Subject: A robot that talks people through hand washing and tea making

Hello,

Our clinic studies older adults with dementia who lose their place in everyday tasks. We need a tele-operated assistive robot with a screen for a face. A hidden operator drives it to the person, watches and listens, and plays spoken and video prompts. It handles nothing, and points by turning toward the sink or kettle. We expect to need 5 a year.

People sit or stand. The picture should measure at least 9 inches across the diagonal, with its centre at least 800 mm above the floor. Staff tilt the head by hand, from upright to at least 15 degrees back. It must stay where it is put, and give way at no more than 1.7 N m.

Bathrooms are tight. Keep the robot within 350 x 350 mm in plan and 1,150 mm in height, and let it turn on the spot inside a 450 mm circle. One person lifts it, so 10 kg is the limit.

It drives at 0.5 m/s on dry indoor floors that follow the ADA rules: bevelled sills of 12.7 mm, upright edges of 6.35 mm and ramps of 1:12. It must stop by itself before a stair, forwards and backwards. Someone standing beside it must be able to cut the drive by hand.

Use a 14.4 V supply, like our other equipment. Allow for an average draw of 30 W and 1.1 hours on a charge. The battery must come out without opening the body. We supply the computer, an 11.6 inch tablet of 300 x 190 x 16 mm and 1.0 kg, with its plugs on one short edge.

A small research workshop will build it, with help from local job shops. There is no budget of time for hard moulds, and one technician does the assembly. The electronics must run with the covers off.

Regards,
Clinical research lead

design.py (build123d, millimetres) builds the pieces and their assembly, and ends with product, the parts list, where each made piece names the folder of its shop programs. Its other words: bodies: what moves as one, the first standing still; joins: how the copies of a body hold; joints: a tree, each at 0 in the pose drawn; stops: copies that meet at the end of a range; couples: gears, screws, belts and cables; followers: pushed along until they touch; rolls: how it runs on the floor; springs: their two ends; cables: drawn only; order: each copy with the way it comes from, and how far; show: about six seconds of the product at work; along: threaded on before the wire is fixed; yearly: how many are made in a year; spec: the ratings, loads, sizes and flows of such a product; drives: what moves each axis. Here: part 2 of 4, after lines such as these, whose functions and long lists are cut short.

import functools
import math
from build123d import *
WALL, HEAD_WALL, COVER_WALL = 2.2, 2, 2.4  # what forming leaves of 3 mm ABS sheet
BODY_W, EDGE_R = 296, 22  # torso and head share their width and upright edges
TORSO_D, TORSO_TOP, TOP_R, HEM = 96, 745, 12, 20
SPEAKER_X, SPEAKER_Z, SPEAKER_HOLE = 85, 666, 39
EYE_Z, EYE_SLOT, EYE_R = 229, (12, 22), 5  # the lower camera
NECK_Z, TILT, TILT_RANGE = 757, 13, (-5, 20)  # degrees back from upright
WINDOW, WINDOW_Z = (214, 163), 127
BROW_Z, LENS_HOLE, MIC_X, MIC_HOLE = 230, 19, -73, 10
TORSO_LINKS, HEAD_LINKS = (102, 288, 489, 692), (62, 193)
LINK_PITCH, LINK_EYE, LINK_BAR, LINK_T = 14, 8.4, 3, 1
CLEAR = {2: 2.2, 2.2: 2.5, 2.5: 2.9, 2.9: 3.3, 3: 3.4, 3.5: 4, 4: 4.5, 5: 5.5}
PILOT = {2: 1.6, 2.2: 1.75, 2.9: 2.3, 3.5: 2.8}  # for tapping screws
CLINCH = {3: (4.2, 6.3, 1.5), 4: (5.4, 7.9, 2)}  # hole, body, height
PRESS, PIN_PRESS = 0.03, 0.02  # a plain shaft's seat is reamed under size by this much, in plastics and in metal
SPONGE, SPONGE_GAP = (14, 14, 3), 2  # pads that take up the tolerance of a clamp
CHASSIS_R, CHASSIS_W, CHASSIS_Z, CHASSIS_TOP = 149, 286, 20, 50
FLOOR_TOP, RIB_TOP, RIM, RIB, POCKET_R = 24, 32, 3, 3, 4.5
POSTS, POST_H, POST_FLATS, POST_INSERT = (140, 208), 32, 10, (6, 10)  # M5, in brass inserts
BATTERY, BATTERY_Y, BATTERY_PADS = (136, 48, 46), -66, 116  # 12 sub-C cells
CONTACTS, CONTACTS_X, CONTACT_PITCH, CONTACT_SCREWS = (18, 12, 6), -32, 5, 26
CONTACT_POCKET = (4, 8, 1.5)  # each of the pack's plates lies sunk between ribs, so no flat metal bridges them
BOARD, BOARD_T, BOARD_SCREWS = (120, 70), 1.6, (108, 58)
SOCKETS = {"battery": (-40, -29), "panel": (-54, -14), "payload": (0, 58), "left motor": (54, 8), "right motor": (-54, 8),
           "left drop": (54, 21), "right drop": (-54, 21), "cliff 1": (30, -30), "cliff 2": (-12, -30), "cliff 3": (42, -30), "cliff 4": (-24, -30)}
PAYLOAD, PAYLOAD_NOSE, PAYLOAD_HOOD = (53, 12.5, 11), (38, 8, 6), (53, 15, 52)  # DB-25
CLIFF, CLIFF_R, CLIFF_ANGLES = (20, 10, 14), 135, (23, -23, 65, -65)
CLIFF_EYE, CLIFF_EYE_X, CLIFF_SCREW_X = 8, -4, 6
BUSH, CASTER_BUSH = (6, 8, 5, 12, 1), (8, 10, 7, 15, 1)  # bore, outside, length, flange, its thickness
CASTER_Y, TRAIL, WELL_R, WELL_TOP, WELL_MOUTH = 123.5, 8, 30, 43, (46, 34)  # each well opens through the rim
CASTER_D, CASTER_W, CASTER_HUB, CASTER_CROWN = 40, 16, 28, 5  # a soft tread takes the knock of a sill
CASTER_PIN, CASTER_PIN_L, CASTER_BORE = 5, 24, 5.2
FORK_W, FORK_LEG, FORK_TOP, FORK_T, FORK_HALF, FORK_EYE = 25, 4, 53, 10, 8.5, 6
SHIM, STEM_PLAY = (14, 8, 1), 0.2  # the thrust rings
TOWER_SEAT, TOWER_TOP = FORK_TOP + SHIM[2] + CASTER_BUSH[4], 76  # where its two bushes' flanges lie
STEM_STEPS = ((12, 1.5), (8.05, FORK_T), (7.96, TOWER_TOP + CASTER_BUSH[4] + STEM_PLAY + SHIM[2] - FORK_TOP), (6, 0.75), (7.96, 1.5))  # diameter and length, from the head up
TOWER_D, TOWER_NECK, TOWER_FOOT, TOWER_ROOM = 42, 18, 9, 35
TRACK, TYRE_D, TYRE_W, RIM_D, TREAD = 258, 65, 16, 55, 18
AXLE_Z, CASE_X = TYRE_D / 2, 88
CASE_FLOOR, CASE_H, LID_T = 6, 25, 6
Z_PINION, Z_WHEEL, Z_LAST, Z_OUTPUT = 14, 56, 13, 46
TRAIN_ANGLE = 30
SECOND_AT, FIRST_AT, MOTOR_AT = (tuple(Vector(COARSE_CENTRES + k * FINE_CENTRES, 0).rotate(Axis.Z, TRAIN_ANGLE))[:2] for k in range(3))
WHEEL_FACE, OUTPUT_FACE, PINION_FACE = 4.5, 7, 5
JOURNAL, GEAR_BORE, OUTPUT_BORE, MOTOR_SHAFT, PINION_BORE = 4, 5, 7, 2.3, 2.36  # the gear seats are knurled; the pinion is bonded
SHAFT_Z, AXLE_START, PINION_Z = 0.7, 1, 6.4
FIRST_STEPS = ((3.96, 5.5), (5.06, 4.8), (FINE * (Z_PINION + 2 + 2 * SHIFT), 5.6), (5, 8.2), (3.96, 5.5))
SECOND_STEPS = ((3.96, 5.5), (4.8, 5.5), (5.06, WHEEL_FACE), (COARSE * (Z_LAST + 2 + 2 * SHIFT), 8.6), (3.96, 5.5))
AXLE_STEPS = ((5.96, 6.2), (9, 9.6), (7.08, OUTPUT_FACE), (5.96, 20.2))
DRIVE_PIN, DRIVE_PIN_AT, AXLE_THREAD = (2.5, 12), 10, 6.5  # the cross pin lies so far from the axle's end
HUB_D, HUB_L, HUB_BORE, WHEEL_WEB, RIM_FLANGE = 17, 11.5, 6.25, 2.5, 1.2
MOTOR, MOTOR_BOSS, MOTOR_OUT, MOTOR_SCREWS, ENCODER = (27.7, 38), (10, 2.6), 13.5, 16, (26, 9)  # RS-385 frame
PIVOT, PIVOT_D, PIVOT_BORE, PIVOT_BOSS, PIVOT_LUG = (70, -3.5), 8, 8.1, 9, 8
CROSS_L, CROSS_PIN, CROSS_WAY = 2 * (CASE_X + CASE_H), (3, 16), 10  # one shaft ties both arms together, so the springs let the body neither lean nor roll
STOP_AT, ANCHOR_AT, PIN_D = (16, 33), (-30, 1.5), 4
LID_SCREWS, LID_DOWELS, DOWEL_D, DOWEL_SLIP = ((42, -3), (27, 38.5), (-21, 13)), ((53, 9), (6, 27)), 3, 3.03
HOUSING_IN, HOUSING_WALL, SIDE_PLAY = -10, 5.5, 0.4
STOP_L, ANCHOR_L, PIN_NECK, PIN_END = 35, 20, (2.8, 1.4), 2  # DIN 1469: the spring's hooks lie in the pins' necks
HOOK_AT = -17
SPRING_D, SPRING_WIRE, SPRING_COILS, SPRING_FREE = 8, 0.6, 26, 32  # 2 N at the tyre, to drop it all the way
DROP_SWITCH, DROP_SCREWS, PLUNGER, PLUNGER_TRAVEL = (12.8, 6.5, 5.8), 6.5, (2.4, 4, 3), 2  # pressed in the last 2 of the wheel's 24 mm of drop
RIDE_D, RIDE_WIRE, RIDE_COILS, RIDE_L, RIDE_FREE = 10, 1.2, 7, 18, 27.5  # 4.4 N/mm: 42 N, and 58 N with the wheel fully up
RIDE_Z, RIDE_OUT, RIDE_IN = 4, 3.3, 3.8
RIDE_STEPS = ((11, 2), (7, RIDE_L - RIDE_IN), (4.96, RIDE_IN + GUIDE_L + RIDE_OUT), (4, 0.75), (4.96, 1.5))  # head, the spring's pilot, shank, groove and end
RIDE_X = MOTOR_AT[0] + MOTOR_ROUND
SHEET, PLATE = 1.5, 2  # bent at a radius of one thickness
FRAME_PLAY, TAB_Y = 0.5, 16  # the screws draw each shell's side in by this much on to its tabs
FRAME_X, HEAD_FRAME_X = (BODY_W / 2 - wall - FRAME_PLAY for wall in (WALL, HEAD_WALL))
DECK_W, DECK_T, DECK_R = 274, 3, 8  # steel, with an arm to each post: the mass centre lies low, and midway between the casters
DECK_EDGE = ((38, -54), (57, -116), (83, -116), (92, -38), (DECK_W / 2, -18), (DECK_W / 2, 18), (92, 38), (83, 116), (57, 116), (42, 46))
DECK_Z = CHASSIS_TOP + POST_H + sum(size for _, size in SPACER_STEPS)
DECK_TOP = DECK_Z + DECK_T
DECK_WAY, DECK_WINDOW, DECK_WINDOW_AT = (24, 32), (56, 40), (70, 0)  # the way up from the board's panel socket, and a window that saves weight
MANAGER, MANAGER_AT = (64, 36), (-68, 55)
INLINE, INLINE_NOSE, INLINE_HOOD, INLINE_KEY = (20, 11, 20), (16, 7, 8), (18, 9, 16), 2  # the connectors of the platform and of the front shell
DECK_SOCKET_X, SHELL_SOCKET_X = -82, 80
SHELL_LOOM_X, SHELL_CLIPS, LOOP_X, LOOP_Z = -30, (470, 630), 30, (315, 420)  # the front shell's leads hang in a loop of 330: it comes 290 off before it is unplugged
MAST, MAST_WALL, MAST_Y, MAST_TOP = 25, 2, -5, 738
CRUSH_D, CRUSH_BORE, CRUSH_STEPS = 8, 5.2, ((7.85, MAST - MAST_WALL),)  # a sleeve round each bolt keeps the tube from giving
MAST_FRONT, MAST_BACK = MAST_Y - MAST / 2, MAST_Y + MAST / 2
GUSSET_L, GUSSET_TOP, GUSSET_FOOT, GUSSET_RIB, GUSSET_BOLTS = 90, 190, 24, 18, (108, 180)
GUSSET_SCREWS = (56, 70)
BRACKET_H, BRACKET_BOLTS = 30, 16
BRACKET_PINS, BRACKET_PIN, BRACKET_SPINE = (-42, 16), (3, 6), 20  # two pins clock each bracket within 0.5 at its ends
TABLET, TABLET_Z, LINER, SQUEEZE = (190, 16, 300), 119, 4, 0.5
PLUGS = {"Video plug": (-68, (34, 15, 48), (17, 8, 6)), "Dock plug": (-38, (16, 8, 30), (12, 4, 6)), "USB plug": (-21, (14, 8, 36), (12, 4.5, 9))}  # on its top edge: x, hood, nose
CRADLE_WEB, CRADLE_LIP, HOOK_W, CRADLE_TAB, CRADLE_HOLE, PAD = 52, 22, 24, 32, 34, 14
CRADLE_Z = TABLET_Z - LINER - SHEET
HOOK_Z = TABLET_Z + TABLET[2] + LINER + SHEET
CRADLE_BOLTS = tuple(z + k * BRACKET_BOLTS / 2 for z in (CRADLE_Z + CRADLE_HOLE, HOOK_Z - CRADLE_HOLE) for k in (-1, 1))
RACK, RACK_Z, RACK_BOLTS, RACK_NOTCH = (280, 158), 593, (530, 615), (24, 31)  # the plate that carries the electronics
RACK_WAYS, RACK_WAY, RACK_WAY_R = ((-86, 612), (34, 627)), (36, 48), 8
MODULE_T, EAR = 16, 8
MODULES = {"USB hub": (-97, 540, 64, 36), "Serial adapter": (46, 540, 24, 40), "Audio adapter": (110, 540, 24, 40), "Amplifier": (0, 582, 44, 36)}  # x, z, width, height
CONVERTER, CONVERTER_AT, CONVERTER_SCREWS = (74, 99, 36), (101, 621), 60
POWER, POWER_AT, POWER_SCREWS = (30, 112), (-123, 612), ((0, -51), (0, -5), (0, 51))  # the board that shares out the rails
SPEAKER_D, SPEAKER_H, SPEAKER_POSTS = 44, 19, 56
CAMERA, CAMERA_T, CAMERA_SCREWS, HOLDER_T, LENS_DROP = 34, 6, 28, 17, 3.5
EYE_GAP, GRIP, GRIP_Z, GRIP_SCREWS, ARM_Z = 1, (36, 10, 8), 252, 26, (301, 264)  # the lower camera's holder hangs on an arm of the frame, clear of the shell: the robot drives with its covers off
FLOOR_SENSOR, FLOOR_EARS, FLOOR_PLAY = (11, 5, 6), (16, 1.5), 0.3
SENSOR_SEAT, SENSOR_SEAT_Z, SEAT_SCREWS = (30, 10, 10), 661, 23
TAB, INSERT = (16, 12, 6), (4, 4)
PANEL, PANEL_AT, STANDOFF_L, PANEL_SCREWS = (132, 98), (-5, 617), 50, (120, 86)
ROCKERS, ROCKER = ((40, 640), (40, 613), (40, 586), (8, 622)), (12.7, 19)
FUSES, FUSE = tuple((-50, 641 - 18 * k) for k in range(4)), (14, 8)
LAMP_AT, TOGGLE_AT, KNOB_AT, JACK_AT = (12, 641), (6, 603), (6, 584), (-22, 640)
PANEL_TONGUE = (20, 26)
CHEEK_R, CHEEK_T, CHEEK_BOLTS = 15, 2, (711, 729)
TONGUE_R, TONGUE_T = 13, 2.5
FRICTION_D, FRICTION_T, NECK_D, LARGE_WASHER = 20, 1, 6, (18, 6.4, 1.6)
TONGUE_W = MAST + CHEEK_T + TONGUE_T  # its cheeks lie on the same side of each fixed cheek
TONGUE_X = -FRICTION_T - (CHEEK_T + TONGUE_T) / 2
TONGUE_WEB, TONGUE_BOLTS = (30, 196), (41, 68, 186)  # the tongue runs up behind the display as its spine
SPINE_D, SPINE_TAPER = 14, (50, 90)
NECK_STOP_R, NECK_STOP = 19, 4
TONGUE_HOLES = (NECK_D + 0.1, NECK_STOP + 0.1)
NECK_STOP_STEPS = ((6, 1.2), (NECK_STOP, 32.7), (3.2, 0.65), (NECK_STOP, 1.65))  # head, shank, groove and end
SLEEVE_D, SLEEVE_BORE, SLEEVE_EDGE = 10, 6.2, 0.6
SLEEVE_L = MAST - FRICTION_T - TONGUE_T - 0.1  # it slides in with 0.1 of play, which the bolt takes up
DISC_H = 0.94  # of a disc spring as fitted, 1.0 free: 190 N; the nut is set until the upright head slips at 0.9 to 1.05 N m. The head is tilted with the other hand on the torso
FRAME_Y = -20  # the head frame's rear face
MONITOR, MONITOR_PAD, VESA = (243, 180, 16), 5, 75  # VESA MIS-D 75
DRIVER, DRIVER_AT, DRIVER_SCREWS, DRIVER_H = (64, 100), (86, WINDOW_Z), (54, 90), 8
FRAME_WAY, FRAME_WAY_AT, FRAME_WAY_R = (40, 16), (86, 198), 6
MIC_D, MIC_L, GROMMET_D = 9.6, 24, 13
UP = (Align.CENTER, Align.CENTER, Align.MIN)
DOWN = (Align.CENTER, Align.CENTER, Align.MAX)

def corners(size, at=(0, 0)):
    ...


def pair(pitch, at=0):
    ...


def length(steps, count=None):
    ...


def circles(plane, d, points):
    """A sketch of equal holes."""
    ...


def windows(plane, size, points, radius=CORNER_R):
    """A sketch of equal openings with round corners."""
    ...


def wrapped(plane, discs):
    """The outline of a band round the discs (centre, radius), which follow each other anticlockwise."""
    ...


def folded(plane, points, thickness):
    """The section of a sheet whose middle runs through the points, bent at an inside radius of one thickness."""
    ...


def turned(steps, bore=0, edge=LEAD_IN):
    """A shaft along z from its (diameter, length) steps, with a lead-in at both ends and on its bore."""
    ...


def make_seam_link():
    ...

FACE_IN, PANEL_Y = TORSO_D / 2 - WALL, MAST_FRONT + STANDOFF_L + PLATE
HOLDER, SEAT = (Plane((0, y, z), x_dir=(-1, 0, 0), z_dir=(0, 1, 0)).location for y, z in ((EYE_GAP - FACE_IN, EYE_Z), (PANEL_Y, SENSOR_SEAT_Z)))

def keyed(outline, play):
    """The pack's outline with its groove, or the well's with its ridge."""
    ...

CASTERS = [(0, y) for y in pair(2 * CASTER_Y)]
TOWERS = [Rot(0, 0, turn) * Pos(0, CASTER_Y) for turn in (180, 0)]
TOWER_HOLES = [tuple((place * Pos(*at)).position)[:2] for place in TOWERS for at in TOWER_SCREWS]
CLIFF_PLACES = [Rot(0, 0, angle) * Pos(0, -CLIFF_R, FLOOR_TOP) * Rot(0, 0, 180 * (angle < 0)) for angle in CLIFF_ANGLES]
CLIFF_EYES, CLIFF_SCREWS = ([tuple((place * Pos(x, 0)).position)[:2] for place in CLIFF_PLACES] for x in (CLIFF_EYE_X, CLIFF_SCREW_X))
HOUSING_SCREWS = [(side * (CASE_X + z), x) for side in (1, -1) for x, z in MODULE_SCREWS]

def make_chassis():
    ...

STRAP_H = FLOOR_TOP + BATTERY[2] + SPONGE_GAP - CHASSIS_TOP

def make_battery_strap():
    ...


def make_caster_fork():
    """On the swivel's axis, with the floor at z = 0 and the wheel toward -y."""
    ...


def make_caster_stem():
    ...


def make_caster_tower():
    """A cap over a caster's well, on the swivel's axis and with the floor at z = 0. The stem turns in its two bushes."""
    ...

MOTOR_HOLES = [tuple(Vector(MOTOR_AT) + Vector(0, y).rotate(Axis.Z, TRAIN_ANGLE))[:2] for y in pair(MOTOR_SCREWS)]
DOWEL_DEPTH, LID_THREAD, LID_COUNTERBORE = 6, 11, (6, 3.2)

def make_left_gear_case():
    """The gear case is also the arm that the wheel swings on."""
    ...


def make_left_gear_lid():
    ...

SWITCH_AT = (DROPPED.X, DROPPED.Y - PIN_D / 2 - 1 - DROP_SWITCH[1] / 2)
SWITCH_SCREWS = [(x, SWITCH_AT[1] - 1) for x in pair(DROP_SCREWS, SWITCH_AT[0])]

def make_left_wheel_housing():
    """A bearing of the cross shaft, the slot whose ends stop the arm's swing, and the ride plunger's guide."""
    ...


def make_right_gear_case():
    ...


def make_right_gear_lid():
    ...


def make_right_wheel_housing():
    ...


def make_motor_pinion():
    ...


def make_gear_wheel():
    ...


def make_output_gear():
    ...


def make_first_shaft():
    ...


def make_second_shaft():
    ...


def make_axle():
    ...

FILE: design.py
def make_wheel():
    """The axle's end lies at z = 0, and its cross pin drives the slot in the hub."""
    out, rim, hub = TRACK / 2 + TYRE_W / 2 - CASE_X - AXLE_START - length(AXLE_STEPS), RIM_D / 2, HUB_D / 2
    inner, flange = out - TYRE_W, rim + RIM_FLANGE
    with BuildPart() as wheel:
        with BuildSketch(Plane.XZ):
            Polygon((0, -HUB_L), (hub, -HUB_L), (hub, 0), (rim - 3, 0), (rim - 3, inner - 1), (flange, inner - 1), (flange, inner), (rim, inner),
                    (rim, out), (flange, out), (flange, out + 1), (rim - 3, out + 1), (rim - 6, WHEEL_WEB), (0, WHEEL_WEB), align=None)
        revolve(axis=Axis.Z)
        with PolarLocations((hub + rim - 3) / 2, 6):
            Box(rim - hub - 1, 2, 8, align=DOWN)
        Cylinder(HUB_BORE / 2, HUB_L, align=DOWN, mode=Mode.SUBTRACT)
        with Locations((0, 0, DRIVE_PIN[0] / 2 + 0.5 - DRIVE_PIN_AT)):
            Box(DRIVE_PIN[1] + 0.8, DRIVE_PIN[0] + 0.3, HUB_L, align=DOWN, mode=Mode.SUBTRACT)
        Cylinder(CLEAR[3] / 2, out, align=UP, mode=Mode.SUBTRACT)
    return wheel.part


SPRING_L = math.dist(STOP_AT, ANCHOR_AT) - PIN_D


def make_suspension_spring():
    return ring(SPRING_D, SPRING_D - 2 * SPRING_WIRE, SPRING_L)


CROSS_HOLES = pair(CROSS_L - CASE_H, CROSS_L / 2)


def make_cross_shaft():
    """Pressed into both gear cases as far as their lids, and pinned."""
    with BuildPart() as shaft:
        add(turned(((PIVOT_D, CROSS_L),)))
        extrude(circles(Plane.XZ, CROSS_PIN[0], [(0, z) for z in CROSS_HOLES]), PIVOT_D, both=True, mode=Mode.SUBTRACT)
    return shaft.part


def make_ride_plunger():
    return turned(RIDE_STEPS)


def make_ride_spring():
    return ring(RIDE_D, RIDE_D - 2 * RIDE_WIRE, RIDE_L)


# ================================================================ frame
MANAGER_HOLES = [(MANAGER_AT[0], y) for y in pair(MANAGER[0] + EAR, MANAGER_AT[1])]
INLINE_SCREWS = INLINE[0] + EAR
DECK_SOCKET_HOLES = [(DECK_SOCKET_X, y) for y in pair(INLINE_SCREWS, SOCKETS["panel"][1])]


def make_deck():
    """Its underside lies at z = 0; the two tabs take the lowest seam links."""
    link, side = TORSO_LINKS[0] - DECK_Z, FRAME_X - DECK_T / 2
    with BuildPart() as deck:
        with BuildSketch() as outline:
            Polygon(*DECK_EDGE, *((-x, y) for x, y in DECK_EDGE[::-1]), align=None)
            fillet([v for v in outline.vertices() if abs(v.X) < DECK_W / 2 - 1], DECK_R)
        extrude(amount=DECK_T, dir=(0, 0, 1))
        extrude(folded(Plane.XZ, [(-side, link + 10), (-side, DECK_T / 2), (side, DECK_T / 2), (side, link + 10)], DECK_T), TAB_Y, both=True)
        extrude(circles(Plane.YZ, CLINCH[4][0], [(y, link) for y in pair(LINK_PITCH)]), BODY_W, both=True, mode=Mode.SUBTRACT)
        for size, at in ((DECK_WAY, SOCKETS["panel"]), (DECK_WINDOW, DECK_WINDOW_AT)):
            extrude(windows(Plane.XY, size, [at], DECK_R), DECK_T, mode=Mode.SUBTRACT)
        for d, points in ((CLEAR[5], corners(POSTS)), (CLINCH[4][0], corners(GUSSET_SCREWS, (0, MAST_Y))), (CLINCH[3][0], MANAGER_HOLES + DECK_SOCKET_HOLES)):
            extrude(circles(Plane.XY, d, points), DECK_T, mode=Mode.SUBTRACT)
    return deck.part


FRAME_BOLTS = (*(z for link in TORSO_LINKS[1:] for z in pair(BRACKET_BOLTS, link)), *RACK_BOLTS)
MAST_PINS = [link + z for link in TORSO_LINKS[1:] for z in BRACKET_PINS]
MAST_HOLES_Y = (*FRAME_BOLTS, *CRADLE_BOLTS)
MAST_HOLES_X = (*GUSSET_BOLTS, *CHEEK_BOLTS)


def make_mast():
    with BuildPart() as mast:
        with BuildSketch(Plane.XY.offset(DECK_TOP)):
            Rectangle(MAST, MAST)
            Rectangle(MAST - 2 * MAST_WALL, MAST - 2 * MAST_WALL, mode=Mode.SUBTRACT)
        extrude(amount=MAST_TOP - DECK_TOP)
        for plane, bolt, heights in ((Plane.XZ, 4, MAST_HOLES_Y), (Plane.YZ, 5, MAST_HOLES_X)):
            extrude(circles(plane, CLEAR[bolt], [(0, z) for z in heights]), -MAST, mode=Mode.SUBTRACT)
            extrude(circles(plane, CRUSH_D, [(0, z) for z in heights]), MAST, mode=Mode.SUBTRACT)
        extrude(circles(Plane.XZ, BRACKET_PIN[0], [(0, z) for z in MAST_PINS]), MAST, mode=Mode.SUBTRACT)
    return mast.part


def make_crush_sleeve():
    return turned(CRUSH_STEPS, CRUSH_BORE)


def make_gusset():
    """Lies on the mast at x = 0 and on the deck at z = 0; its rib passes under the computer."""
    high = GUSSET_TOP - DECK_TOP
    half = [(GUSSET_L / 2, 0), (GUSSET_L / 2, GUSSET_RIB - 2), (MAST / 2, GUSSET_RIB), (MAST / 2, high)]
    with BuildPart() as gusset:
        extrude(folded(Plane.XZ, [(PLATE / 2, high), (PLATE / 2, PLATE / 2), (GUSSET_FOOT, PLATE / 2)], PLATE), GUSSET_L / 2, both=True)
        with BuildSketch(Plane.YZ) as side:
            Polygon(*half, *((-y, z) for y, z in half[::-1]), align=None)
            fillet([v for v in side.vertices() if v.Y > 1], 4)
        extrude(amount=GUSSET_FOOT, mode=Mode.INTERSECT)
        extrude(circles(Plane.YZ, CLEAR[5], [(0, z - DECK_TOP) for z in GUSSET_BOLTS]), PLATE, mode=Mode.SUBTRACT)
        extrude(circles(Plane.XY, CLEAR[4], [((GUSSET_SCREWS[0] - MAST) / 2, y) for y in pair(GUSSET_SCREWS[1])]), PLATE, mode=Mode.SUBTRACT)
    return gusset.part


def cross_member(half, back, z):
    """The section that spans the shells, with its web's rear face at y = back and a tab at each seam."""
    side, web = half - SHEET / 2, back - SHEET / 2
    return folded(Plane.XY.offset(z), [(-side, TAB_Y), (-side, web), (side, web), (side, TAB_Y)], SHEET)


def make_cross_bracket():
    with BuildPart() as bracket:
        extrude(cross_member(FRAME_X, MAST_FRONT, 0), BRACKET_H / 2, both=True)
        extrude(windows(Plane.XZ.offset(-MAST_FRONT), (BRACKET_SPINE, BRACKET_PINS[1] - BRACKET_PINS[0] + 12), [(0, sum(BRACKET_PINS) / 2)]), SHEET)
        extrude(circles(Plane.XZ, BRACKET_PIN[0] + 0.2, [(0, z) for z in BRACKET_PINS]), MAST, mode=Mode.SUBTRACT)
        extrude(circles(Plane.YZ, CLINCH[4][0], [(y, 0) for y in pair(LINK_PITCH)]), BODY_W, both=True, mode=Mode.SUBTRACT)
        extrude(circles(Plane.XZ, CLEAR[4], [(0, z) for z in pair(BRACKET_BOLTS)]), MAST, mode=Mode.SUBTRACT)
        extrude(circles(Plane.XZ, CLINCH[3][0], [(x, 0) for x in pair(INLINE_SCREWS, SHELL_SOCKET_X)]), MAST, mode=Mode.SUBTRACT)  # the middle one carries the shell's socket
    return bracket.part


def make_eye_arm():
    """Under the nuts of the lowest cross bracket; it carries the lower camera's holder."""
    back, front = MAST_FRONT - 1.5 * SHEET, HOLDER.position.Y + GRIP[2] + SHEET / 2
    with BuildPart() as arm:
        extrude(folded(Plane.YZ, [(back, ARM_Z[0]), (back, ARM_Z[1]), (front, ARM_Z[1]), (front, GRIP_Z - GRIP[1] / 2)], SHEET), GRIP[0] / 2, both=True)
        extrude(circles(Plane.XZ, CLEAR[4], [(0, z) for z in FRAME_BOLTS[:2]]), MAST, mode=Mode.SUBTRACT)
        extrude(circles(Plane.XZ, CLEAR[2.9], [(x, GRIP_Z) for x in pair(GRIP_SCREWS)]), TORSO_D / 2, mode=Mode.SUBTRACT)
    return arm.part


CRADLE_D = TABLET[1] + 2 * LINER + 2 * SHEET


def channel(width):
    """A channel for an end of the computer: its web on y = 0, its floor on z = 0."""
    near, far = SHEET / 2, CRADLE_D - SHEET / 2
    with BuildPart() as part:
        extrude(folded(Plane.YZ, [(near, CRADLE_WEB), (near, near), (far, near), (far, CRADLE_LIP)], SHEET), width / 2, both=True)
        extrude(circles(Plane.XZ, CLINCH[4][0], [(0, z) for z in pair(BRACKET_BOLTS, CRADLE_HOLE)]), -SHEET, mode=Mode.SUBTRACT)
    return part.part


def make_cradle():
    end = TABLET[0] / 2 + LINER + SHEET / 2
    with BuildPart() as cradle:
        add(channel(TABLET[0] - 10))
        extrude(folded(Plane.XZ.offset(-CRADLE_D / 2), [(-end, CRADLE_TAB), (-end, SHEET / 2), (end, SHEET / 2), (end, CRADLE_TAB)], SHEET), TABLET[1] / 2, both=True)
    return cradle.part


def make_hook():
    return channel(HOOK_W)


def module_screws(name):
    x, z, width, _ = MODULES[name]
    return [(at, z) for at in pair(width + EAR, x)]


MODULE_HOLES = [point for name in MODULES for point in module_screws(name)]
POWER_HOLES = [(POWER_AT[0] - x, POWER_AT[1] + y) for x, y in POWER_SCREWS]
CONVERTER_HOLES = [(CONVERTER_AT[0] + 10, z) for z in pair(CONVERTER_SCREWS, CONVERTER_AT[1])]
PANEL_HOLES = corners(PANEL_SCREWS, PANEL_AT)
RACK_PLANE = Plane.XY.shift_origin((0, -RACK_Z, 0))


def make_equipment_plate():
    """Its x is the robot's x, its y the height above its middle, and z points forward."""
    with BuildPart() as plate:
        extrude(windows(Plane.XY, RACK, [(0, 0)], 6), SHEET)
        extrude(windows(RACK_PLANE, RACK_WAY, RACK_WAYS, RACK_WAY_R), SHEET, mode=Mode.SUBTRACT)
        extrude(windows(Plane.XY, (RACK_NOTCH[0], 2 * RACK_NOTCH[1]), [(0, RACK[1] / 2)]), SHEET, mode=Mode.SUBTRACT)
        for d, points in ((CLEAR[4], [(0, z) for z in RACK_BOLTS]), (PILOT[2.9], MODULE_HOLES), (CLEAR[3], CONVERTER_HOLES), (CLINCH[3][0], PANEL_HOLES + POWER_HOLES)):
            extrude(circles(RACK_PLANE, d, points), SHEET, mode=Mode.SUBTRACT)
    return plate.part


def make_power_board():
    with BuildPart() as board:
        Box(*POWER, BOARD_T, align=UP)
        extrude(circles(Plane.XY, 3.2, POWER_SCREWS), BOARD_T, mode=Mode.SUBTRACT)
    return board.part


SEAT_HOLES = [(x, SENSOR_SEAT_Z) for x in pair(SEAT_SCREWS)]


def make_control_panel():
    """Its x is the robot's x, its y the height, both from its middle; z points into the robot."""
    face = Plane.XY.shift_origin((-PANEL_AT[0], -PANEL_AT[1], 0))
    with BuildPart() as panel:
        extrude(windows(Plane.XY, PANEL, [(0, 0)], 3), PLATE)
        extrude(windows(Plane.XY, (PANEL_TONGUE[0], 2 * PANEL_TONGUE[1]), [(-PANEL_AT[0], -PANEL[1] / 2)], 3), PLATE)
        with BuildSketch(face):
            for size, points in ((ROCKER, ROCKERS), (FUSE, FUSES)):
                with Locations(*points):
                    Rectangle(size[0] + 0.3, size[1] + 0.3)
        extrude(amount=PLATE, mode=Mode.SUBTRACT)
        for d, points in ((CLEAR[3], PANEL_HOLES), (CLEAR[2.2], SEAT_HOLES), (5.2, [LAMP_AT]), (6.3, [TOGGLE_AT]), (8.3, [KNOB_AT, JACK_AT])):
            extrude(circles(face, d, points), PLATE, mode=Mode.SUBTRACT)
    return panel.part


# ================================================================ neck and head frame
def make_neck_cheek():
    """About the pivot, x to the rear and y up. The slot in its ear, inside the head, ends the tilt."""
    foot = CHEEK_BOLTS[0] - 9 - NECK_Z
    stop = lambda tilt: Vector(0, NECK_STOP_R).rotate(Axis.Z, -tilt)
    play = math.degrees(0.25 / NECK_STOP_R)
    ear = wrapped(Plane.XY, [((0, 0), CHEEK_R), (tuple(stop(TILT_RANGE[1]))[:2], 5.5), (tuple(stop(TILT_RANGE[0]))[:2], 5.5)])
    with BuildPart() as cheek:
        with BuildSketch() as outline:
            Rectangle(2 * CHEEK_R, -foot, align=(Align.CENTER, Align.MAX))
            fillet(outline.vertices().group_by(Axis.Y)[0], 3)
            add(ear)
            SlotArc(Edge.make_three_point_arc(stop(TILT_RANGE[0] + play), stop(TILT), stop(TILT_RANGE[1] - play)), NECK_STOP + 0.5, mode=Mode.SUBTRACT)
            Circle((NECK_D + 0.25) / 2, mode=Mode.SUBTRACT)
        extrude(amount=CHEEK_T)
        extrude(circles(Plane.XY, CLEAR[5], [(MAST_Y, z - NECK_Z) for z in CHEEK_BOLTS]), CHEEK_T, mode=Mode.SUBTRACT)
    return cheek.part


def make_neck_tongue():
    """About the pivot."""
    side, web = (TONGUE_W - TONGUE_T) / 2, FRAME_Y + TONGUE_T / 2
    with BuildPart() as tongue:
        extrude(folded(Plane.XY.offset(TONGUE_WEB[0]), [(-side, TONGUE_R), (-side, web), (side, web), (side, TONGUE_R)], TONGUE_T), TONGUE_WEB[1] - TONGUE_WEB[0], dir=(0, 0, 1))
        with BuildSketch(Plane.YZ) as spine:
            Polygon((TONGUE_R + 1, SPINE_TAPER[0]), (TONGUE_R + 1, TONGUE_WEB[1]), (FRAME_Y + SPINE_D, TONGUE_WEB[1]), (FRAME_Y + SPINE_D, SPINE_TAPER[1]), align=None)
            fillet(spine.vertices().sort_by(Axis.Y)[1], 20)
        extrude(amount=TONGUE_W, both=True, mode=Mode.SUBTRACT)
        for x in pair(2 * side, -TONGUE_T / 2):
            with BuildSketch(Plane.YZ.offset(x)):
                Rectangle(2 * TONGUE_R, TONGUE_WEB[0], align=(Align.CENTER, Align.MIN))
                Circle(TONGUE_R)
            extrude(amount=TONGUE_T)
        for d, z in zip(TONGUE_HOLES, (0, NECK_STOP_R)):
            extrude(circles(Plane.YZ, d, [(0, z)]), TONGUE_W, both=True, mode=Mode.SUBTRACT)
        extrude(circles(Plane.XZ, CLEAR[5], [(0, z) for z in TONGUE_BOLTS]), -FRAME_Y, mode=Mode.SUBTRACT)
    return tongue.part


def make_friction_washer():
    return ring(FRICTION_D, NECK_D + 0.3, FRICTION_T)


def make_neck_sleeve():
    return turned(((SLEEVE_D, SLEEVE_L),), SLEEVE_BORE, SLEEVE_EDGE)


VESA_HOLES = corners((VESA, VESA), (0, WINDOW_Z))
DRIVER_HOLES = corners(DRIVER_SCREWS, DRIVER_AT)


def make_head_frame():
    back = Plane.XZ.offset(-FRAME_Y)
    half, low, high, brow = MONITOR[0] / 2 + 3, TONGUE_WEB[0], WINDOW_Z + MONITOR[1] / 2, BROW_Z + 16
    with BuildPart() as frame:
        with BuildSketch(back) as web:
            Polygon((-half, low), (half, low), (half, high), (24, high), (24, brow), (MIC_X - 16, brow), (MIC_X - 16, high), (-half, high), align=None)
            fillet(web.vertices(), 4)
        extrude(amount=SHEET)
        for z in HEAD_LINKS:
            extrude(cross_member(HEAD_FRAME_X, FRAME_Y, z), BRACKET_H / 2, both=True)
        extrude(circles(Plane.YZ, CLINCH[4][0], [(y, z) for y in pair(LINK_PITCH) for z in HEAD_LINKS]), BODY_W, both=True, mode=Mode.SUBTRACT)
        extrude(windows(back, (50, 90), [(-DRIVER_AT[0], WINDOW_Z)], 10), SHEET, mode=Mode.SUBTRACT)
        extrude(windows(back, FRAME_WAY, [FRAME_WAY_AT], FRAME_WAY_R), SHEET, mode=Mode.SUBTRACT)
        for d, points in ((CLEAR[4], VESA_HOLES), (CLEAR[5], [(TONGUE_X, z) for z in TONGUE_BOLTS]), (CLINCH[3][0], DRIVER_HOLES), (LENS_HOLE - 1, [(0, BROW_Z)]),
                          (PILOT[2.2], [(x, BROW_Z) for x in pair(CAMERA_SCREWS)]), (GROMMET_D, [(MIC_X, BROW_Z)])):
            extrude(circles(back, d, points), SHEET, mode=Mode.SUBTRACT)
    return frame.part


# ================================================================ standard parts
HEADS = {"ISO4762": {3: (5.5, 3)}, "ISO7380": {3: (5.7, 1.65), 4: (7.6, 2.2), 5: (9.5, 2.75), 6: (10.5, 3.3)},
         "ISO7045": {2.5: (5, 2.1), 3: (5.6, 2.4), 4: (8, 3.1)}, "TAPPING": {2: (3.6, 1.5), 2.2: (4.2, 1.8), 2.9: (5.5, 2.4), 3.5: (6.6, 2.9)}}
LOCKNUTS = {4: (7, 3.2, 5), 5: (8, 4.7, 6.2), 6: (10, 5.2, 7)}  # across flats, hexagon, height


@functools.cache
def make_screw(standard, d, size):
    across, high = HEADS[standard][d]
    with BuildPart() as screw:
        with BuildSketch(Plane.XZ):
            with BuildLine():
                if standard == "ISO4762":
                    rim = Line((across / 2, high), (across / 4, high)) @ 0
                else:
                    rim = RadiusArc((across / 2, high * (0.15 if standard == "ISO7380" else 0.45)), (across / 4, high), -across / 2) @ 0
                Polyline((across / 4, high), (0, high), (0, -size), (d / 2, -size), (d / 2, 0), (across / 2, 0), rim)
            make_face()
        revolve(axis=Axis.Z)
        with BuildSketch(Plane.XY.offset(high)):
            if standard.startswith(("ISO4", "ISO73")):
                RegularPolygon(0.32 * d, 6, major_radius=False)
            else:
                Rectangle(0.9 * d, 0.2 * d)
                Rectangle(0.2 * d, 0.9 * d)
        extrude(amount=-0.55 * high, mode=Mode.SUBTRACT)
    return screw.part


def ring(outside, bore, high):
    with BuildPart() as part:
        Cylinder(outside / 2, high, align=UP)
        Cylinder(bore / 2, high, align=UP, mode=Mode.SUBTRACT)
    return part.part


def make_nut(d, flats, hexagon, high):
    with BuildPart() as nut:
        with BuildSketch():
            RegularPolygon(flats / 2, 6, major_radius=False)
        extrude(amount=hexagon)
        Cylinder(0.47 * flats, high, align=UP)
        Cylinder(d / 2, high, align=UP, mode=Mode.SUBTRACT)
    return nut.part


def make_clinch_nut(d):
    shank, across, high = CLINCH[d]
    with BuildPart() as nut:
        Cylinder(across / 2, high, align=UP)
        Cylinder(shank / 2, 0.9, align=DOWN)
        Cylinder(d / 2, 4 * high, mode=Mode.SUBTRACT)
    return nut.part


def make_insert(d=3, size=INSERT):
    with BuildPart() as insert:
        Cylinder(size[0] / 2, size[1], align=DOWN)
        Cylinder(d / 2, size[1], align=DOWN, mode=Mode.SUBTRACT)
    return insert.part


def make_clip(groove, outside, thickness):
    with BuildPart() as clip:
        add(ring(outside, groove, thickness))
        Box(outside, 0.85 * groove, thickness, align=(Align.MIN, Align.CENTER, Align.MIN), mode=Mode.SUBTRACT)
    return clip.part


def make_dowel(d, size):
    return turned(((d, size),))


def make_grooved_pin(size):
    """The middle of its neck lies at z = 0, and its grooved end toward +z."""
    with BuildPart() as pin:
        with Locations((0, 0, -PIN_END - PIN_NECK[1] / 2)):
            add(turned(((PIN_D, PIN_END), PIN_NECK, (PIN_D, size - PIN_END - PIN_NECK[1]))))
    return pin.part


def make_pillar(d, flats, size, stud):
    """A hexagon spacer, its stud toward -z and tapped at the top."""
    with BuildPart() as pillar:
        with BuildSketch():
            RegularPolygon(flats / 2, 6, major_radius=False)
        extrude(amount=size)
        Cylinder(d / 2, stud, align=DOWN)
        with Locations((0, 0, size)):
            Cylinder(d / 2, 10, align=DOWN, mode=Mode.SUBTRACT)
    return pillar.part


def make_bush(bore, outside, size, flange, thick):
    """Its flange stands on z = 0."""
    with BuildPart() as bush:
        Cylinder(flange / 2, thick, align=UP)
        Cylinder(outside / 2, size, align=DOWN)
        Cylinder(bore / 2, 3 * size, mode=Mode.SUBTRACT)
    return bush.part


def make_disc_spring():
    with BuildPart() as disc:
        with BuildSketch(Plane.XZ):
            Polygon((3.1, DISC_H), (3.1, DISC_H - 0.7), (5.6, 0), (6.25, 0), (6.25, 0.7), (3.8, DISC_H), align=None)
        revolve(axis=Axis.Z)
    return disc.part


# ================================================================ bought units
def make_motor():
    with BuildPart() as motor:
        Cylinder(MOTOR[0] / 2, MOTOR[1], align=DOWN)
        fillet(motor.edges().filter_by(GeomType.CIRCLE), 1)
        Cylinder(MOTOR_BOSS[0] / 2 - 0.02, MOTOR_BOSS[1], align=UP)
        with Locations((0, 0, -MOTOR[1])):
            Cylinder(ENCODER[0] / 2, ENCODER[1], align=DOWN)
        Cylinder(MOTOR_SHAFT / 2 + 0.02, 60, mode=Mode.SUBTRACT)
        extrude(circles(Plane.XY, 2.5, [(0, y) for y in pair(MOTOR_SCREWS)]), -5, mode=Mode.SUBTRACT)
    return motor.part


def make_motor_rotor():
    with BuildPart() as rotor:
        Cylinder(MOTOR_SHAFT / 2, 29.9, align=DOWN)
        Cylinder(MOTOR_SHAFT / 2, MOTOR_OUT, align=UP)
    return rotor.part


def make_tyre():
    with BuildPart() as tyre:
        add(ring(TYRE_D, RIM_D - 1.4, TYRE_W))
        for k, z in enumerate((2.5, TYRE_W - 2.5)):
            with Locations((0, 0, z)), PolarLocations(TYRE_D / 2, TREAD, start_angle=k * 180 / TREAD):
                Box(3, 5, 7, mode=Mode.SUBTRACT)
    return tyre.part


def make_caster_wheel():
    return turned(((CASTER_HUB, CASTER_W),), CASTER_BORE)


def make_caster_tread():
    with BuildPart() as tread:
        add(ring(CASTER_D, CASTER_HUB, CASTER_W - 1))
        fillet(tread.edges().filter_by(GeomType.CIRCLE).group_by(SortBy.RADIUS)[-1], CASTER_CROWN)
    return tread.part


def make_drop_switch():
    with BuildPart() as switch:
        Box(*DROP_SWITCH, align=DOWN)
        with Locations((0, -DROP_SWITCH[1] / 2, -DROP_SWITCH[2] / 2)):
            Box(PLUNGER[0] + 0.1, 2 * PLUNGER[1], PLUNGER[2] + 0.1, mode=Mode.SUBTRACT)
        extrude(circles(Plane.XY, CLEAR[2], [(x, 1) for x in pair(DROP_SCREWS)]), -DROP_SWITCH[2], mode=Mode.SUBTRACT)
    return switch.part


def make_drop_plunger():
    """In the switch's frame, and fully out: the arm's stop pin presses it in when the wheel hangs free."""
    with BuildPart() as plunger:
        with Locations((0, (PLUNGER[1] - DROP_SWITCH[1]) / 2 - 1 - PLUNGER_TRAVEL, -DROP_SWITCH[2] / 2)):
            Box(*PLUNGER)
    return plunger.part


def make_cliff_sensor():
    with BuildPart() as sensor:
        extrude(windows(Plane.XY, CLIFF[:2], [(0, 0)], 1.5), CLIFF[2])
        extrude(circles(Plane.XY, CLIFF_EYE - 0.3, [(CLIFF_EYE_X, 0)]), -3)  # its snout clocks it in the floor
        extrude(circles(Plane.XY, 3, [(CLIFF_SCREW_X, 0)]), 8, mode=Mode.SUBTRACT)
        extrude(circles(Plane.XY.offset(-3), 3, [(x, 0) for x in pair(3.6, CLIFF_EYE_X)]), 2, mode=Mode.SUBTRACT)
    return sensor.part


def make_floor_sensor():
    with BuildPart() as sensor:
        Box(*FLOOR_SENSOR, align=UP)
        with Locations((0, 0, FLOOR_SENSOR[2])):
            Box(FLOOR_EARS[0], FLOOR_SENSOR[1], FLOOR_EARS[1], align=UP)
        extrude(circles(Plane.XY, 2, [(x, 0) for x in pair(4)]), 0.5, mode=Mode.SUBTRACT)
    return sensor.part


def make_battery_contacts():
    """On the strap's top; its three spring pins are drawn as the pack presses them in."""
    with BuildPart() as block:
        Box(*CONTACTS, align=UP)
        extrude(windows(Plane.XY, (CONTACT_SCREWS + 6, 8), [(0, 0)], 2), 2)
        extrude(circles(Plane.XY, 2.5, [(k * CONTACT_PITCH, 0) for k in (-1, 0, 1)]), -SHEET - SPONGE_GAP - CONTACT_POCKET[2])
        extrude(circles(Plane.XY, CLEAR[2.2], [(x, 0) for x in pair(CONTACT_SCREWS)]), 2, mode=Mode.SUBTRACT)
    return block.part


def make_plug(hood, nose):
    """Its hood, with the strain relief, stands on z = 0, and its nose grips in the socket."""
    with BuildPart() as plug:
        extrude(windows(Plane.XY, hood[:2], [(0, 0)], 1.5), 0.7 * hood[2])
        Cylinder(hood[1] / 2 - 1, hood[2], align=UP)
        extrude(windows(Plane.XY, (nose[0] + PRESS, nose[1] + PRESS), [(0, 0)], 1), -nose[2])
    return plug.part


def make_payload_socket():
    with BuildPart() as socket:
        extrude(windows(Plane.XY, PAYLOAD[:2], [(0, 0)], 1), PAYLOAD[2])
        extrude(windows(Plane.XY.offset(PAYLOAD[2]), PAYLOAD_NOSE[:2], [(0, 0)], 1), -PAYLOAD_NOSE[2] - 0.5, mode=Mode.SUBTRACT)
    return socket.part


def inline_nose(grip):
    """The section that the plug and its socket share; one corner is cut off as a key."""
    with BuildSketch() as section:
        Rectangle(INLINE_NOSE[0] + grip, INLINE_NOSE[1] + grip)
        chamfer(section.vertices().sort_by_distance(INLINE_NOSE[:2])[0], INLINE_KEY)
    return section.sketch


def make_inline_socket():
    """Its mouth lies on z = 0, and two ears hold it down toward -y."""
    foot, ears = Plane.XZ.offset(INLINE[1] / 2), -INLINE[2] / 2
    with BuildPart() as socket:
        Box(*INLINE, align=DOWN)
        extrude(windows(foot, (INLINE_SCREWS + EAR, 12), [(0, ears)], 2), -2)
        extrude(circles(foot, CLEAR[3], [(x, ears) for x in pair(INLINE_SCREWS)]), -2, mode=Mode.SUBTRACT)
        extrude(inline_nose(0), -INLINE_NOSE[2] - 0.5, mode=Mode.SUBTRACT)
    return socket.part

def make_inline_plug():
    with BuildPart() as plug:
        extrude(windows(Plane.XY, INLINE_HOOD[:2], [(0, 0)], 1), INLINE_HOOD[2])
        extrude(inline_nose(PRESS), -INLINE_NOSE[2])
    return plug.part


def make_battery():
    with BuildPart() as pack:
        extrude(keyed(windows(Plane.XY, BATTERY[:2], [(0, 0)], 5), 0), BATTERY[2])
        fillet(pack.faces().sort_by(Axis.Z)[-1].edges(), 2)
        with Locations(*[(CONTACTS_X + k * CONTACT_PITCH, 0, BATTERY[2]) for k in (-1, 0, 1)]):
            Box(*CONTACT_POCKET, align=DOWN, mode=Mode.SUBTRACT)
    return pack.part


def make_tablet():
    with BuildPart() as tablet:
        Box(*TABLET, align=UP)
        fillet(tablet.edges().filter_by(Axis.Y), 8)
        extrude(windows(Plane.XZ.offset(-TABLET[1] / 2), (TABLET[0] - 36, TABLET[2] - 50), [(0, TABLET[2] / 2)], 1), 0.5, mode=Mode.SUBTRACT)
        for x, _, nose in PLUGS.values():
            extrude(windows(Plane.XY.offset(TABLET[2]), nose[:2], [(x, 0)], 1), -nose[2] - 0.5, mode=Mode.SUBTRACT)
    return tablet.part


def make_liner(width):
    """Sponge channel, which the computer squeezes."""
    with BuildPart() as liner:
        with BuildSketch(Plane.YZ) as section:
            with Locations((CRADLE_D / 2, SHEET)):
                Rectangle(CRADLE_D - 2 * SHEET, CRADLE_LIP - 3, align=(Align.CENTER, Align.MIN))
            fillet(section.vertices().group_by(Axis.Y)[0], 2)
            with Locations((CRADLE_D / 2, SHEET + LINER + SQUEEZE)):
                Rectangle(TABLET[1] - 2 * SQUEEZE, CRADLE_LIP, align=(Align.CENTER, Align.MIN), mode=Mode.SUBTRACT)
        extrude(amount=width / 2, both=True)
    return liner.part


def make_pad(size):
    with BuildPart() as pad:
        Box(*size, align=UP)
    return pad.part


def make_module(width, high):
    """A cased module with two ears."""
    with BuildPart() as module:
        extrude(windows(Plane.XY, (width, high), [(0, 0)], 3), MODULE_T)
        chamfer(module.faces().sort_by(Axis.Z)[-1].edges(), 1)
        extrude(windows(Plane.XY, (width + 2 * EAR, 12), [(0, 0)], 2), 2)
        extrude(circles(Plane.XY, CLEAR[2.9], [(x, 0) for x in pair(width + EAR)]), 2, mode=Mode.SUBTRACT)
    return module.part


def make_converter():
    with BuildPart() as converter:
        Box(*CONVERTER, align=UP)
        with Locations((0, 0, CONVERTER[2] - 1)):
            Box(CONVERTER[0] - 2, CONVERTER[1] - 2, 12, align=DOWN, mode=Mode.SUBTRACT)
        with BuildSketch(Plane.XY.offset(CONVERTER[2])):
            with HexLocations(3, 13, 15):
                Circle(1.9)
        extrude(amount=-1, mode=Mode.SUBTRACT)
        extrude(circles(Plane.XY, 3, [(CONVERTER_AT[0] - x, z - CONVERTER_AT[1]) for x, z in CONVERTER_HOLES]), 6, mode=Mode.SUBTRACT)
    return converter.part


def make_speaker():
    """Frame, surround and magnet; z points into the robot."""
    rim = SPEAKER_D / 2
    with BuildPart() as speaker:
        with BuildSketch(Plane.XZ):
            with BuildLine():
                roll = ThreePointArc((12.5, 3), (15, 1), (17.5, 3))
                Polyline(roll @ 1, (18, 3), (18, 0), (rim, 0), (rim, 4), (19, 4), (14, 10), (14, SPEAKER_H), (0, SPEAKER_H), (0, 3), roll @ 0)
            make_face()
        revolve(axis=Axis.Z)
    return speaker.part


def make_speaker_cone():
    with BuildPart() as cone:
        with BuildSketch(Plane.XZ):
            with BuildLine():
                Polyline((0, -0.5), (0, 3), (12.4, 3))
                TangentArc((0, -0.5), (12.4, 3), tangent=(1, 0))
            make_face()
        revolve(axis=Axis.Z)
    return cone.part


def make_camera(lens, size):
    """A cased board camera; its M12 x 0.5 lens looks along +z."""
    with BuildPart() as camera:
        extrude(windows(Plane.XY, (CAMERA, CAMERA), [(0, 0)], 2), -CAMERA_T)
        Cylinder(lens / 2, size - 2, align=UP)
        with Locations((0, 0, size - lens / 2 + 0.5)):
            Sphere(lens / 2 - 0.5, arc_size1=0, align=UP)
        extrude(circles(Plane.XY, CLEAR[2.2], [(x, 0) for x in pair(CAMERA_SCREWS)]), -CAMERA_T, mode=Mode.SUBTRACT)
    return camera.part


def make_microphone():
    with BuildPart() as microphone:
        Cylinder(MIC_D / 2, MIC_L, align=UP)
        Cylinder(MIC_D / 2, 8, align=DOWN)
        with Locations((0, 0, MIC_L)):
            Cylinder(3, 0.6, align=DOWN, mode=Mode.SUBTRACT)
    return microphone.part


def make_grommet(hole, bore, sheet):
    with BuildPart() as grommet:
        with Locations((0, 0, sheet / 2)):
            Cylinder(hole / 2 + 1.5, sheet + 4)
        add(ring(hole + 4, hole, sheet), mode=Mode.SUBTRACT)
        Cylinder(bore / 2, 20, mode=Mode.SUBTRACT)
    return grommet.part


def make_edging(size, radius, sheet=SHEET):
    """A rubber channel round the edge of an opening in sheet."""
    grown = lambda by, z: windows(Plane.XY.offset(z), (size[0] + 2 * by, size[1] + 2 * by), [(0, 0)], radius + by)
    with BuildPart() as edging:
        for z in (-1, sheet):
            extrude(grown(1.5, z), 1)
        extrude(grown(0, 0), sheet)
        extrude(grown(-1.5, -1), sheet + 2, mode=Mode.SUBTRACT)
    return edging.part


def make_cable_clip(width):
    """Stuck on z = 0; its cables run along y."""
    with BuildPart() as clip:
        Box(width + 1.6, 14, 2, align=UP)
        Box(width + 1.6, 6, 9, align=UP)
        with Locations((0, 0, 2)):
            Box(width, 6, 6, align=UP, mode=Mode.SUBTRACT)
    return clip.part


def make_monitor():
    """The steel pan of the display; its VESA pad lies on z = 0."""
    with BuildPart() as monitor:
        extrude(windows(Plane.XY, (VESA + 20, VESA + 20), [(0, 0)]), MONITOR_PAD)
        extrude(windows(Plane.XY.offset(MONITOR_PAD), MONITOR[:2], [(0, 0)], 2), MONITOR[2])
        with Locations((0, 0, MONITOR_PAD + MONITOR[2])):
            Box(WINDOW[0] + 11, WINDOW[1] + 11, 3, align=DOWN, mode=Mode.SUBTRACT)
        extrude(circles(Plane.XY, 4, corners((VESA, VESA))), 8, mode=Mode.SUBTRACT)
    return monitor.part


def make_screen():
    with BuildPart() as screen:
        Box(WINDOW[0] + 8, WINDOW[1] + 8, 3, align=DOWN)
    return screen.part


def make_display_driver():
    with BuildPart() as driver:
        Box(*DRIVER, BOARD_T, align=UP)
        for x, y, size in ((0, 0, (20, 20, 4)), (10, -42, (18, 14, 12)), (-12, -42, (10, 14, 11)), (0, 42, (32, 6, 8))):
            with Locations((x, y)):
                Box(*size, align=UP)
        extrude(circles(Plane.XY, 3.2, corners(DRIVER_SCREWS)), BOARD_T, mode=Mode.SUBTRACT)
    return driver.part


def make_rocker():
    with BuildPart() as rocker:
        Box(ROCKER[1], ROCKER[0], 11, align=DOWN)
        Box(7.8, 4.8, 17.1, align=DOWN)
        Box(21, 15, 2, align=UP)
        with BuildSketch(Plane.XZ):
            Polygon((-8.3, 2), (8.3, 2), (8.3, 5), (-8.3, 3), align=None)
        extrude(amount=5, both=True)
    return rocker.part


def make_fuse_holder():
    with BuildPart() as holder:
        Box(*FUSE, 16, align=DOWN)
        Box(FUSE[0] + 3, FUSE[1] + 3, 1.5, align=UP)
        Box(11, 4, 5, align=UP)
        with BuildSketch(Plane.XZ):  # the catches behind the panel
            Polygon((-FUSE[0] / 2, -PLATE - 4), (FUSE[0] / 2, -PLATE - 4), (FUSE[0] / 2 + 0.5, -PLATE), (-FUSE[0] / 2 - 0.5, -PLATE), align=None)
        extrude(amount=2, both=True)
    return holder.part


def make_toggle():
    """Its body lies behind z = 0, and its M6 bush passes the panel."""
    with BuildPart() as toggle:
        Box(8, 13, 12, align=DOWN)
        Cylinder(3, 7, align=UP)
        Cylinder(1.5, 14, align=UP)
    return toggle.part


def make_jack():
    with BuildPart() as jack:
        Cylinder(5, 2, align=UP)
        Cylinder(4, 8, align=DOWN)
        Cylinder(3.25, 13, align=DOWN)
        with Locations((0, 0, 2)):
            Cylinder(2.8, 9, align=DOWN, mode=Mode.SUBTRACT)
    return jack.part


def make_lamp():
    with BuildPart() as lamp:
        Cylinder(2.5, 8.6, align=UP)
        fillet(lamp.edges().sort_by(Axis.Z)[-1], 2.4)
        Cylinder(2.9, 1, align=UP)
        Box(3, 0.5, 4, align=DOWN)
    return lamp.part


def make_volume_control():
    """Its body lies behind z = 0, and its M8 bush passes the panel."""
    with BuildPart() as control:
        Cylinder(8, 9, align=DOWN)
        Cylinder(4, 7, align=UP)
        Cylinder(3, 13.5, align=UP)
    return control.part


def make_knob():
    with BuildPart() as knob:
        with BuildSketch():
            Circle(10)
            with PolarLocations(12.5, 8):
                Circle(3.5, mode=Mode.SUBTRACT)
        extrude(amount=8)
        Cylinder(2.985, 6, align=UP, mode=Mode.SUBTRACT)
    return knob.part


# ================================================================ places
def forward(x, y, z):
    return Plane((x, y, z), x_dir=(1, 0, 0), z_dir=(0, -1, 0)).location


def rearward(x, y, z):
    return Plane((x, y, z), x_dir=(-1, 0, 0), z_dir=(0, 1, 0)).location


def sideways(side, x, y, z):
    """With z toward +x or -x."""
    return Plane((x, y, z), x_dir=(0, side, 0), z_dir=(side, 0, 0)).location


def both(*places):
    """Places in the left wheel module, then their mirror images in the right one."""
    left = [Plane(MODULE * place) for place in places]
    image = lambda v: (-v.X, v.Y, v.Z)
    return [p.location for p in left] + [Plane(image(p.origin), x_dir=image(p.x_dir), z_dir=image(p.z_dir)).location for p in left]


def meshed(centre, z, pinion=0):
    """Along the gear train: a wheel shows a tooth to the next pinion, which shows it a gap."""
    return Pos(*centre, z) * Rot(0, 0, TRAIN_ANGLE + (180 + 180 / pinion if pinion else 0))


def point(place, x=0, y=0, z=0):
    return [round(v, 3) for v in (place * Pos(x, y, z)).position]


FLIP = Rot(180, 0, 0)
MODULE = sideways(1, CASE_X, 0, AXLE_Z)
HEAD = Location((0, 0, NECK_Z), (-TILT, 0, 0))
BOARD_TOP, COVER_TOP = RIB_TOP + BOARD_T, CHASSIS_TOP + POST_H + COVER_WALL
RACK_Y, FRAME_FRONT = MAST_FRONT - SHEET, FRAME_Y - SHEET
POWER_BOARD = rearward(POWER_AT[0], RACK_Y + DRIVER_H, POWER_AT[1])
CONTACT_BLOCK = Pos(CONTACTS_X, BATTERY_Y, CHASSIS_TOP + STRAP_H + SHEET)
TABLET_Y = MAST_BACK + CRADLE_D / 2
STEM_Z = FORK_TOP - length(STEM_STEPS, 2)
FIRST_WHEEL_Z, SECOND_WHEEL_Z = SHAFT_Z + length(FIRST_STEPS, 2) - WHEEL_FACE, SHAFT_Z + length(SECOND_STEPS, 2)
AXLE_END = AXLE_START + length(AXLE_STEPS)
SPRING_WAY = (Vector(STOP_AT) - Vector(ANCHOR_AT)).normalized()
SPRINGS = both(Plane(Vector(*ANCHOR_AT, HOOK_AT) + SPRING_WAY * PIN_D / 2, x_dir=(0, 0, 1), z_dir=SPRING_WAY).location)
SWITCHES = both(Pos(*SWITCH_AT, -SIDE_PLAY - HOUSING_WALL - DROP_SWITCH[2]) * FLIP)[0], both(Pos(*SWITCH_AT, -SIDE_PLAY - HOUSING_WALL))[1]
SEAMS = [(place, side, z) for place, links in ((Location(), TORSO_LINKS), (HEAD, HEAD_LINKS)) for z in links for side in (1, -1)]
SPEAKERS = [rearward(x, -FACE_IN, SPEAKER_Z) for x in pair(2 * SPEAKER_X)]
EYE, BROW = forward(0, HOLDER.position.Y + HOLDER_T, EYE_Z - LENS_DROP), HEAD * forward(0, FRAME_Y, BROW_Z)
CRADLE, HOOK = Pos(0, MAST_BACK, CRADLE_Z), Pos(0, MAST_BACK, HOOK_Z) * Rot(0, 180, 0)
RIDE = Pos(RIDE_X, MOTOR_AT[1], RIDE_Z) * Rot(0, 90, 0)
RIDE_SPRINGS = both(RIDE * Pos(0, 0, RIDE_STEPS[0][1]))
DECK_SOCKET = sideways(-1, DECK_SOCKET_X - INLINE[2] / 2, SOCKETS["panel"][1], DECK_TOP + INLINE[1] / 2)
SHELL_SOCKET = Pos(SHELL_SOCKET_X, RACK_Y - INLINE[1] / 2, TORSO_LINKS[2] - INLINE[2] / 2) * FLIP
INLINE_EARS = [(place * Pos(x, -INLINE[1] / 2, -INLINE[2] / 2) * Rot(-90, 0, 0), sheet) for place, sheet in ((DECK_SOCKET, DECK_T), (SHELL_SOCKET, SHEET)) for x in pair(INLINE_SCREWS)]
SHELL_CLIP_PLACES = [*(rearward(SHELL_LOOM_X, -FACE_IN, z) for z in SHELL_CLIPS), rearward(0, -FACE_IN, LOOP_Z[1]) * Rot(0, 0, 90)]
NECK_PIN = HEAD * sideways(1, TONGUE_X - TONGUE_W / 2 - NECK_STOP_STEPS[0][1], 0, NECK_STOP_R)
MAST_SLEEVES = [rearward(0, MAST_FRONT, z) for z in MAST_HOLES_Y] + [sideways(-1, MAST / 2, MAST_Y, z) for z in MAST_HOLES_X]
CHEEK_OUT, TONGUE_OUT = MAST / 2 + CHEEK_T, TONGUE_X - TONGUE_W / 2
neck = lambda x, side=1: sideways(side, x, 0, NECK_Z)

if __name__ == "__main__":
    link, link_screw, clinch_4, clinch_3, bush = make_seam_link(), make_screw("ISO7045", 4, 8), make_clinch_nut(4), make_clinch_nut(3), make_bush(*BUSH)
    locknut = {d: make_nut(d, *sizes) for d, sizes in LOCKNUTS.items()}
    motor, rotor, pinion, gear_wheel, output_gear = make_motor(), make_motor_rotor(), make_motor_pinion(), make_gear_wheel(), make_output_gear()
    first_shaft, second_shaft, axle, wheel, tyre = make_first_shaft(), make_second_shaft(), make_axle(), make_wheel(), make_tyre()
    assembly = Compound(children=[
        Location() * make_chassis(),  # Chassis-1
        *[place * make_caster_tower() for place in TOWERS],  # Caster tower
        *[Pos(*at) * place * make_bush(*CASTER_BUSH) for at in CASTERS for place in (Pos(0, 0, TOWER_SEAT) * FLIP, Pos(0, 0, TOWER_TOP))],  # Caster bush
        *[Pos(*at, CHASSIS_TOP + TOWER_FOOT) * make_screw("TAPPING", 3.5, 19) for at in TOWER_HOLES],  # Tower screw
        *[Pos(*at) * make_caster_fork() for at in CASTERS],  # Caster fork
        *[Pos(*at, STEM_Z) * make_caster_stem() for at in CASTERS],  # Caster stem
        *[Pos(*at, z) * ring(*SHIM) for at in CASTERS for z in (FORK_TOP, STEM_Z + length(STEM_STEPS, 3) - SHIM[2])],  # Caster shim
        *[Pos(*at, STEM_Z + length(STEM_STEPS, 3)) * make_clip(6, 12, 0.7) for at in CASTERS],  # Caster clip
        *[sideways(1, -CASTER_PIN_L / 2, y - TRAIL, CASTER_D / 2) * make_dowel(CASTER_PIN, CASTER_PIN_L) for _, y in CASTERS],  # Caster pin
        *[sideways(1, -CASTER_W / 2, y - TRAIL, CASTER_D / 2) * make_caster_wheel() for _, y in CASTERS],  # Caster wheel
        *[sideways(1, (1 - CASTER_W) / 2, y - TRAIL, CASTER_D / 2) * make_caster_tread() for _, y in CASTERS],  # Caster tread
        both(Location())[0] * make_left_wheel_housing(),  # Left wheel housing-1
        both(Location())[1] * make_right_wheel_housing(),  # Right wheel housing-1
        both(Location())[0] * make_left_gear_case(),  # Left gear case-1
        both(Location())[1] * make_right_gear_case(),  # Right gear case-1
        both(Pos(0, 0, CASE_H))[0] * make_left_gear_lid(),  # Left gear lid-1
        both(Pos(0, 0, CASE_H))[1] * make_right_gear_lid(),  # Right gear lid-1
        *[place * bush for place in both(Pos(0, 0, CASE_FLOOR), Pos(0, 0, CASE_H) * FLIP)],  # Axle bush
        *[place * make_dowel(DOWEL_D, 10) for place in both(*(Pos(*at, CASE_H - DOWEL_DEPTH) for at in LID_DOWELS))],  # Lid dowel
        *[place * make_screw("ISO4762", 3, 12) for place in both(*(Pos(*at, CASE_H + LID_T - LID_COUNTERBORE[1]) for at in LID_SCREWS))],  # Lid screw
        *[place * motor for place in both(meshed(MOTOR_AT, 0))],  # Motor
        *[place * rotor for place in both(meshed(MOTOR_AT, 0))],  # Motor rotor
        *[place * make_screw("ISO7045", 2.5, 10) for place in both(*(Pos(*at, CASE_FLOOR) for at in MOTOR_HOLES))],  # Motor screw
        *[place * pinion for place in both(meshed(MOTOR_AT, PINION_Z, Z_PINION))],  # Motor pinion
        *[place * first_shaft for place in both(meshed(FIRST_AT, SHAFT_Z, Z_PINION))],  # First shaft
        *[place * second_shaft for place in both(meshed(SECOND_AT, SHAFT_Z, Z_LAST))],  # Second shaft
        *[place * gear_wheel for place in both(meshed(FIRST_AT, FIRST_WHEEL_Z), meshed(SECOND_AT, SECOND_WHEEL_Z))],  # Gear wheel
        *[place * output_gear for place in both(meshed((0, 0), AXLE_START + length(AXLE_STEPS, 2)))],  # Output gear
        *[place * axle for place in both(Pos(0, 0, AXLE_START))],  # Axle
        *[place * make_dowel(*DRIVE_PIN) for place in both(sideways(1, -DRIVE_PIN[1] / 2, 0, AXLE_END - DRIVE_PIN_AT))],  # Drive pin
        *[place * wheel for place in both(Pos(0, 0, AXLE_END))],  # Wheel
        *[place * tyre for place in both(Pos(0, 0, TRACK / 2 - TYRE_W / 2 - CASE_X))],  # Tyre
        *[place * make_screw("ISO7380", 3, 8) for place in both(Pos(0, 0, AXLE_END + WHEEL_WEB))],  # Wheel screw
        MODULE * Pos(*PIVOT, CASE_H - CROSS_L) * make_cross_shaft(),  # Cross shaft-1
        *[place * make_dowel(*CROSS_PIN) for place in both(rearward(PIVOT[0], PIVOT[1] - CROSS_PIN[1] / 2, CASE_H / 2))],  # Cross pin
        *[place * make_ride_plunger() for place in both(RIDE)],  # Ride plunger
        *[place * make_ride_spring() for place in RIDE_SPRINGS],  # Ride spring
        *[place * make_clip(4, 9, 0.7) for place in both(RIDE * Pos(0, 0, length(RIDE_STEPS, 3)))],  # Ride clip
        *[place * make_grooved_pin(STOP_L) for place in both(Pos(*STOP_AT, HOOK_AT))],  # Stop pin
        *[place * make_grooved_pin(ANCHOR_L) for place in both(Pos(*ANCHOR_AT, HOOK_AT))],  # Anchor pin
        *[place * make_suspension_spring() for place in SPRINGS],  # Suspension spring
        *[place * make_drop_switch() for place in SWITCHES],  # Drop switch
        *[place * make_drop_plunger() for place in SWITCHES],  # Drop plunger
        *[place * make_screw("TAPPING", 2, 10) for place in both(*(Pos(*at, -SIDE_PLAY - HOUSING_WALL - DROP_SWITCH[2]) * FLIP for at in SWITCH_SCREWS))],  # Switch screw
        *[Pos(*at, CHASSIS_Z) * FLIP * make_screw("TAPPING", 3.5, 13) for at in HOUSING_SCREWS],  # Module screw
        *[place * make_cliff_sensor() for place in CLIFF_PLACES],  # Cliff sensor
        *[Pos(*at, CHASSIS_Z) * FLIP * make_screw("ISO7380", 3, 10) for at in CLIFF_SCREWS],  # Sensor screw
        Pos(0, BATTERY_Y, FLOOR_TOP) * make_battery(),  # Battery-1
        Pos(0, BATTERY_Y, CHASSIS_TOP) * make_battery_strap(),  # Battery strap-1
        *[Pos(x, BATTERY_Y, CHASSIS_TOP + STRAP_H) * FLIP * make_pad(SPONGE) for x in pair(BATTERY_PADS)],  # Battery pad
        CONTACT_BLOCK * make_battery_contacts(),  # Battery contacts-1
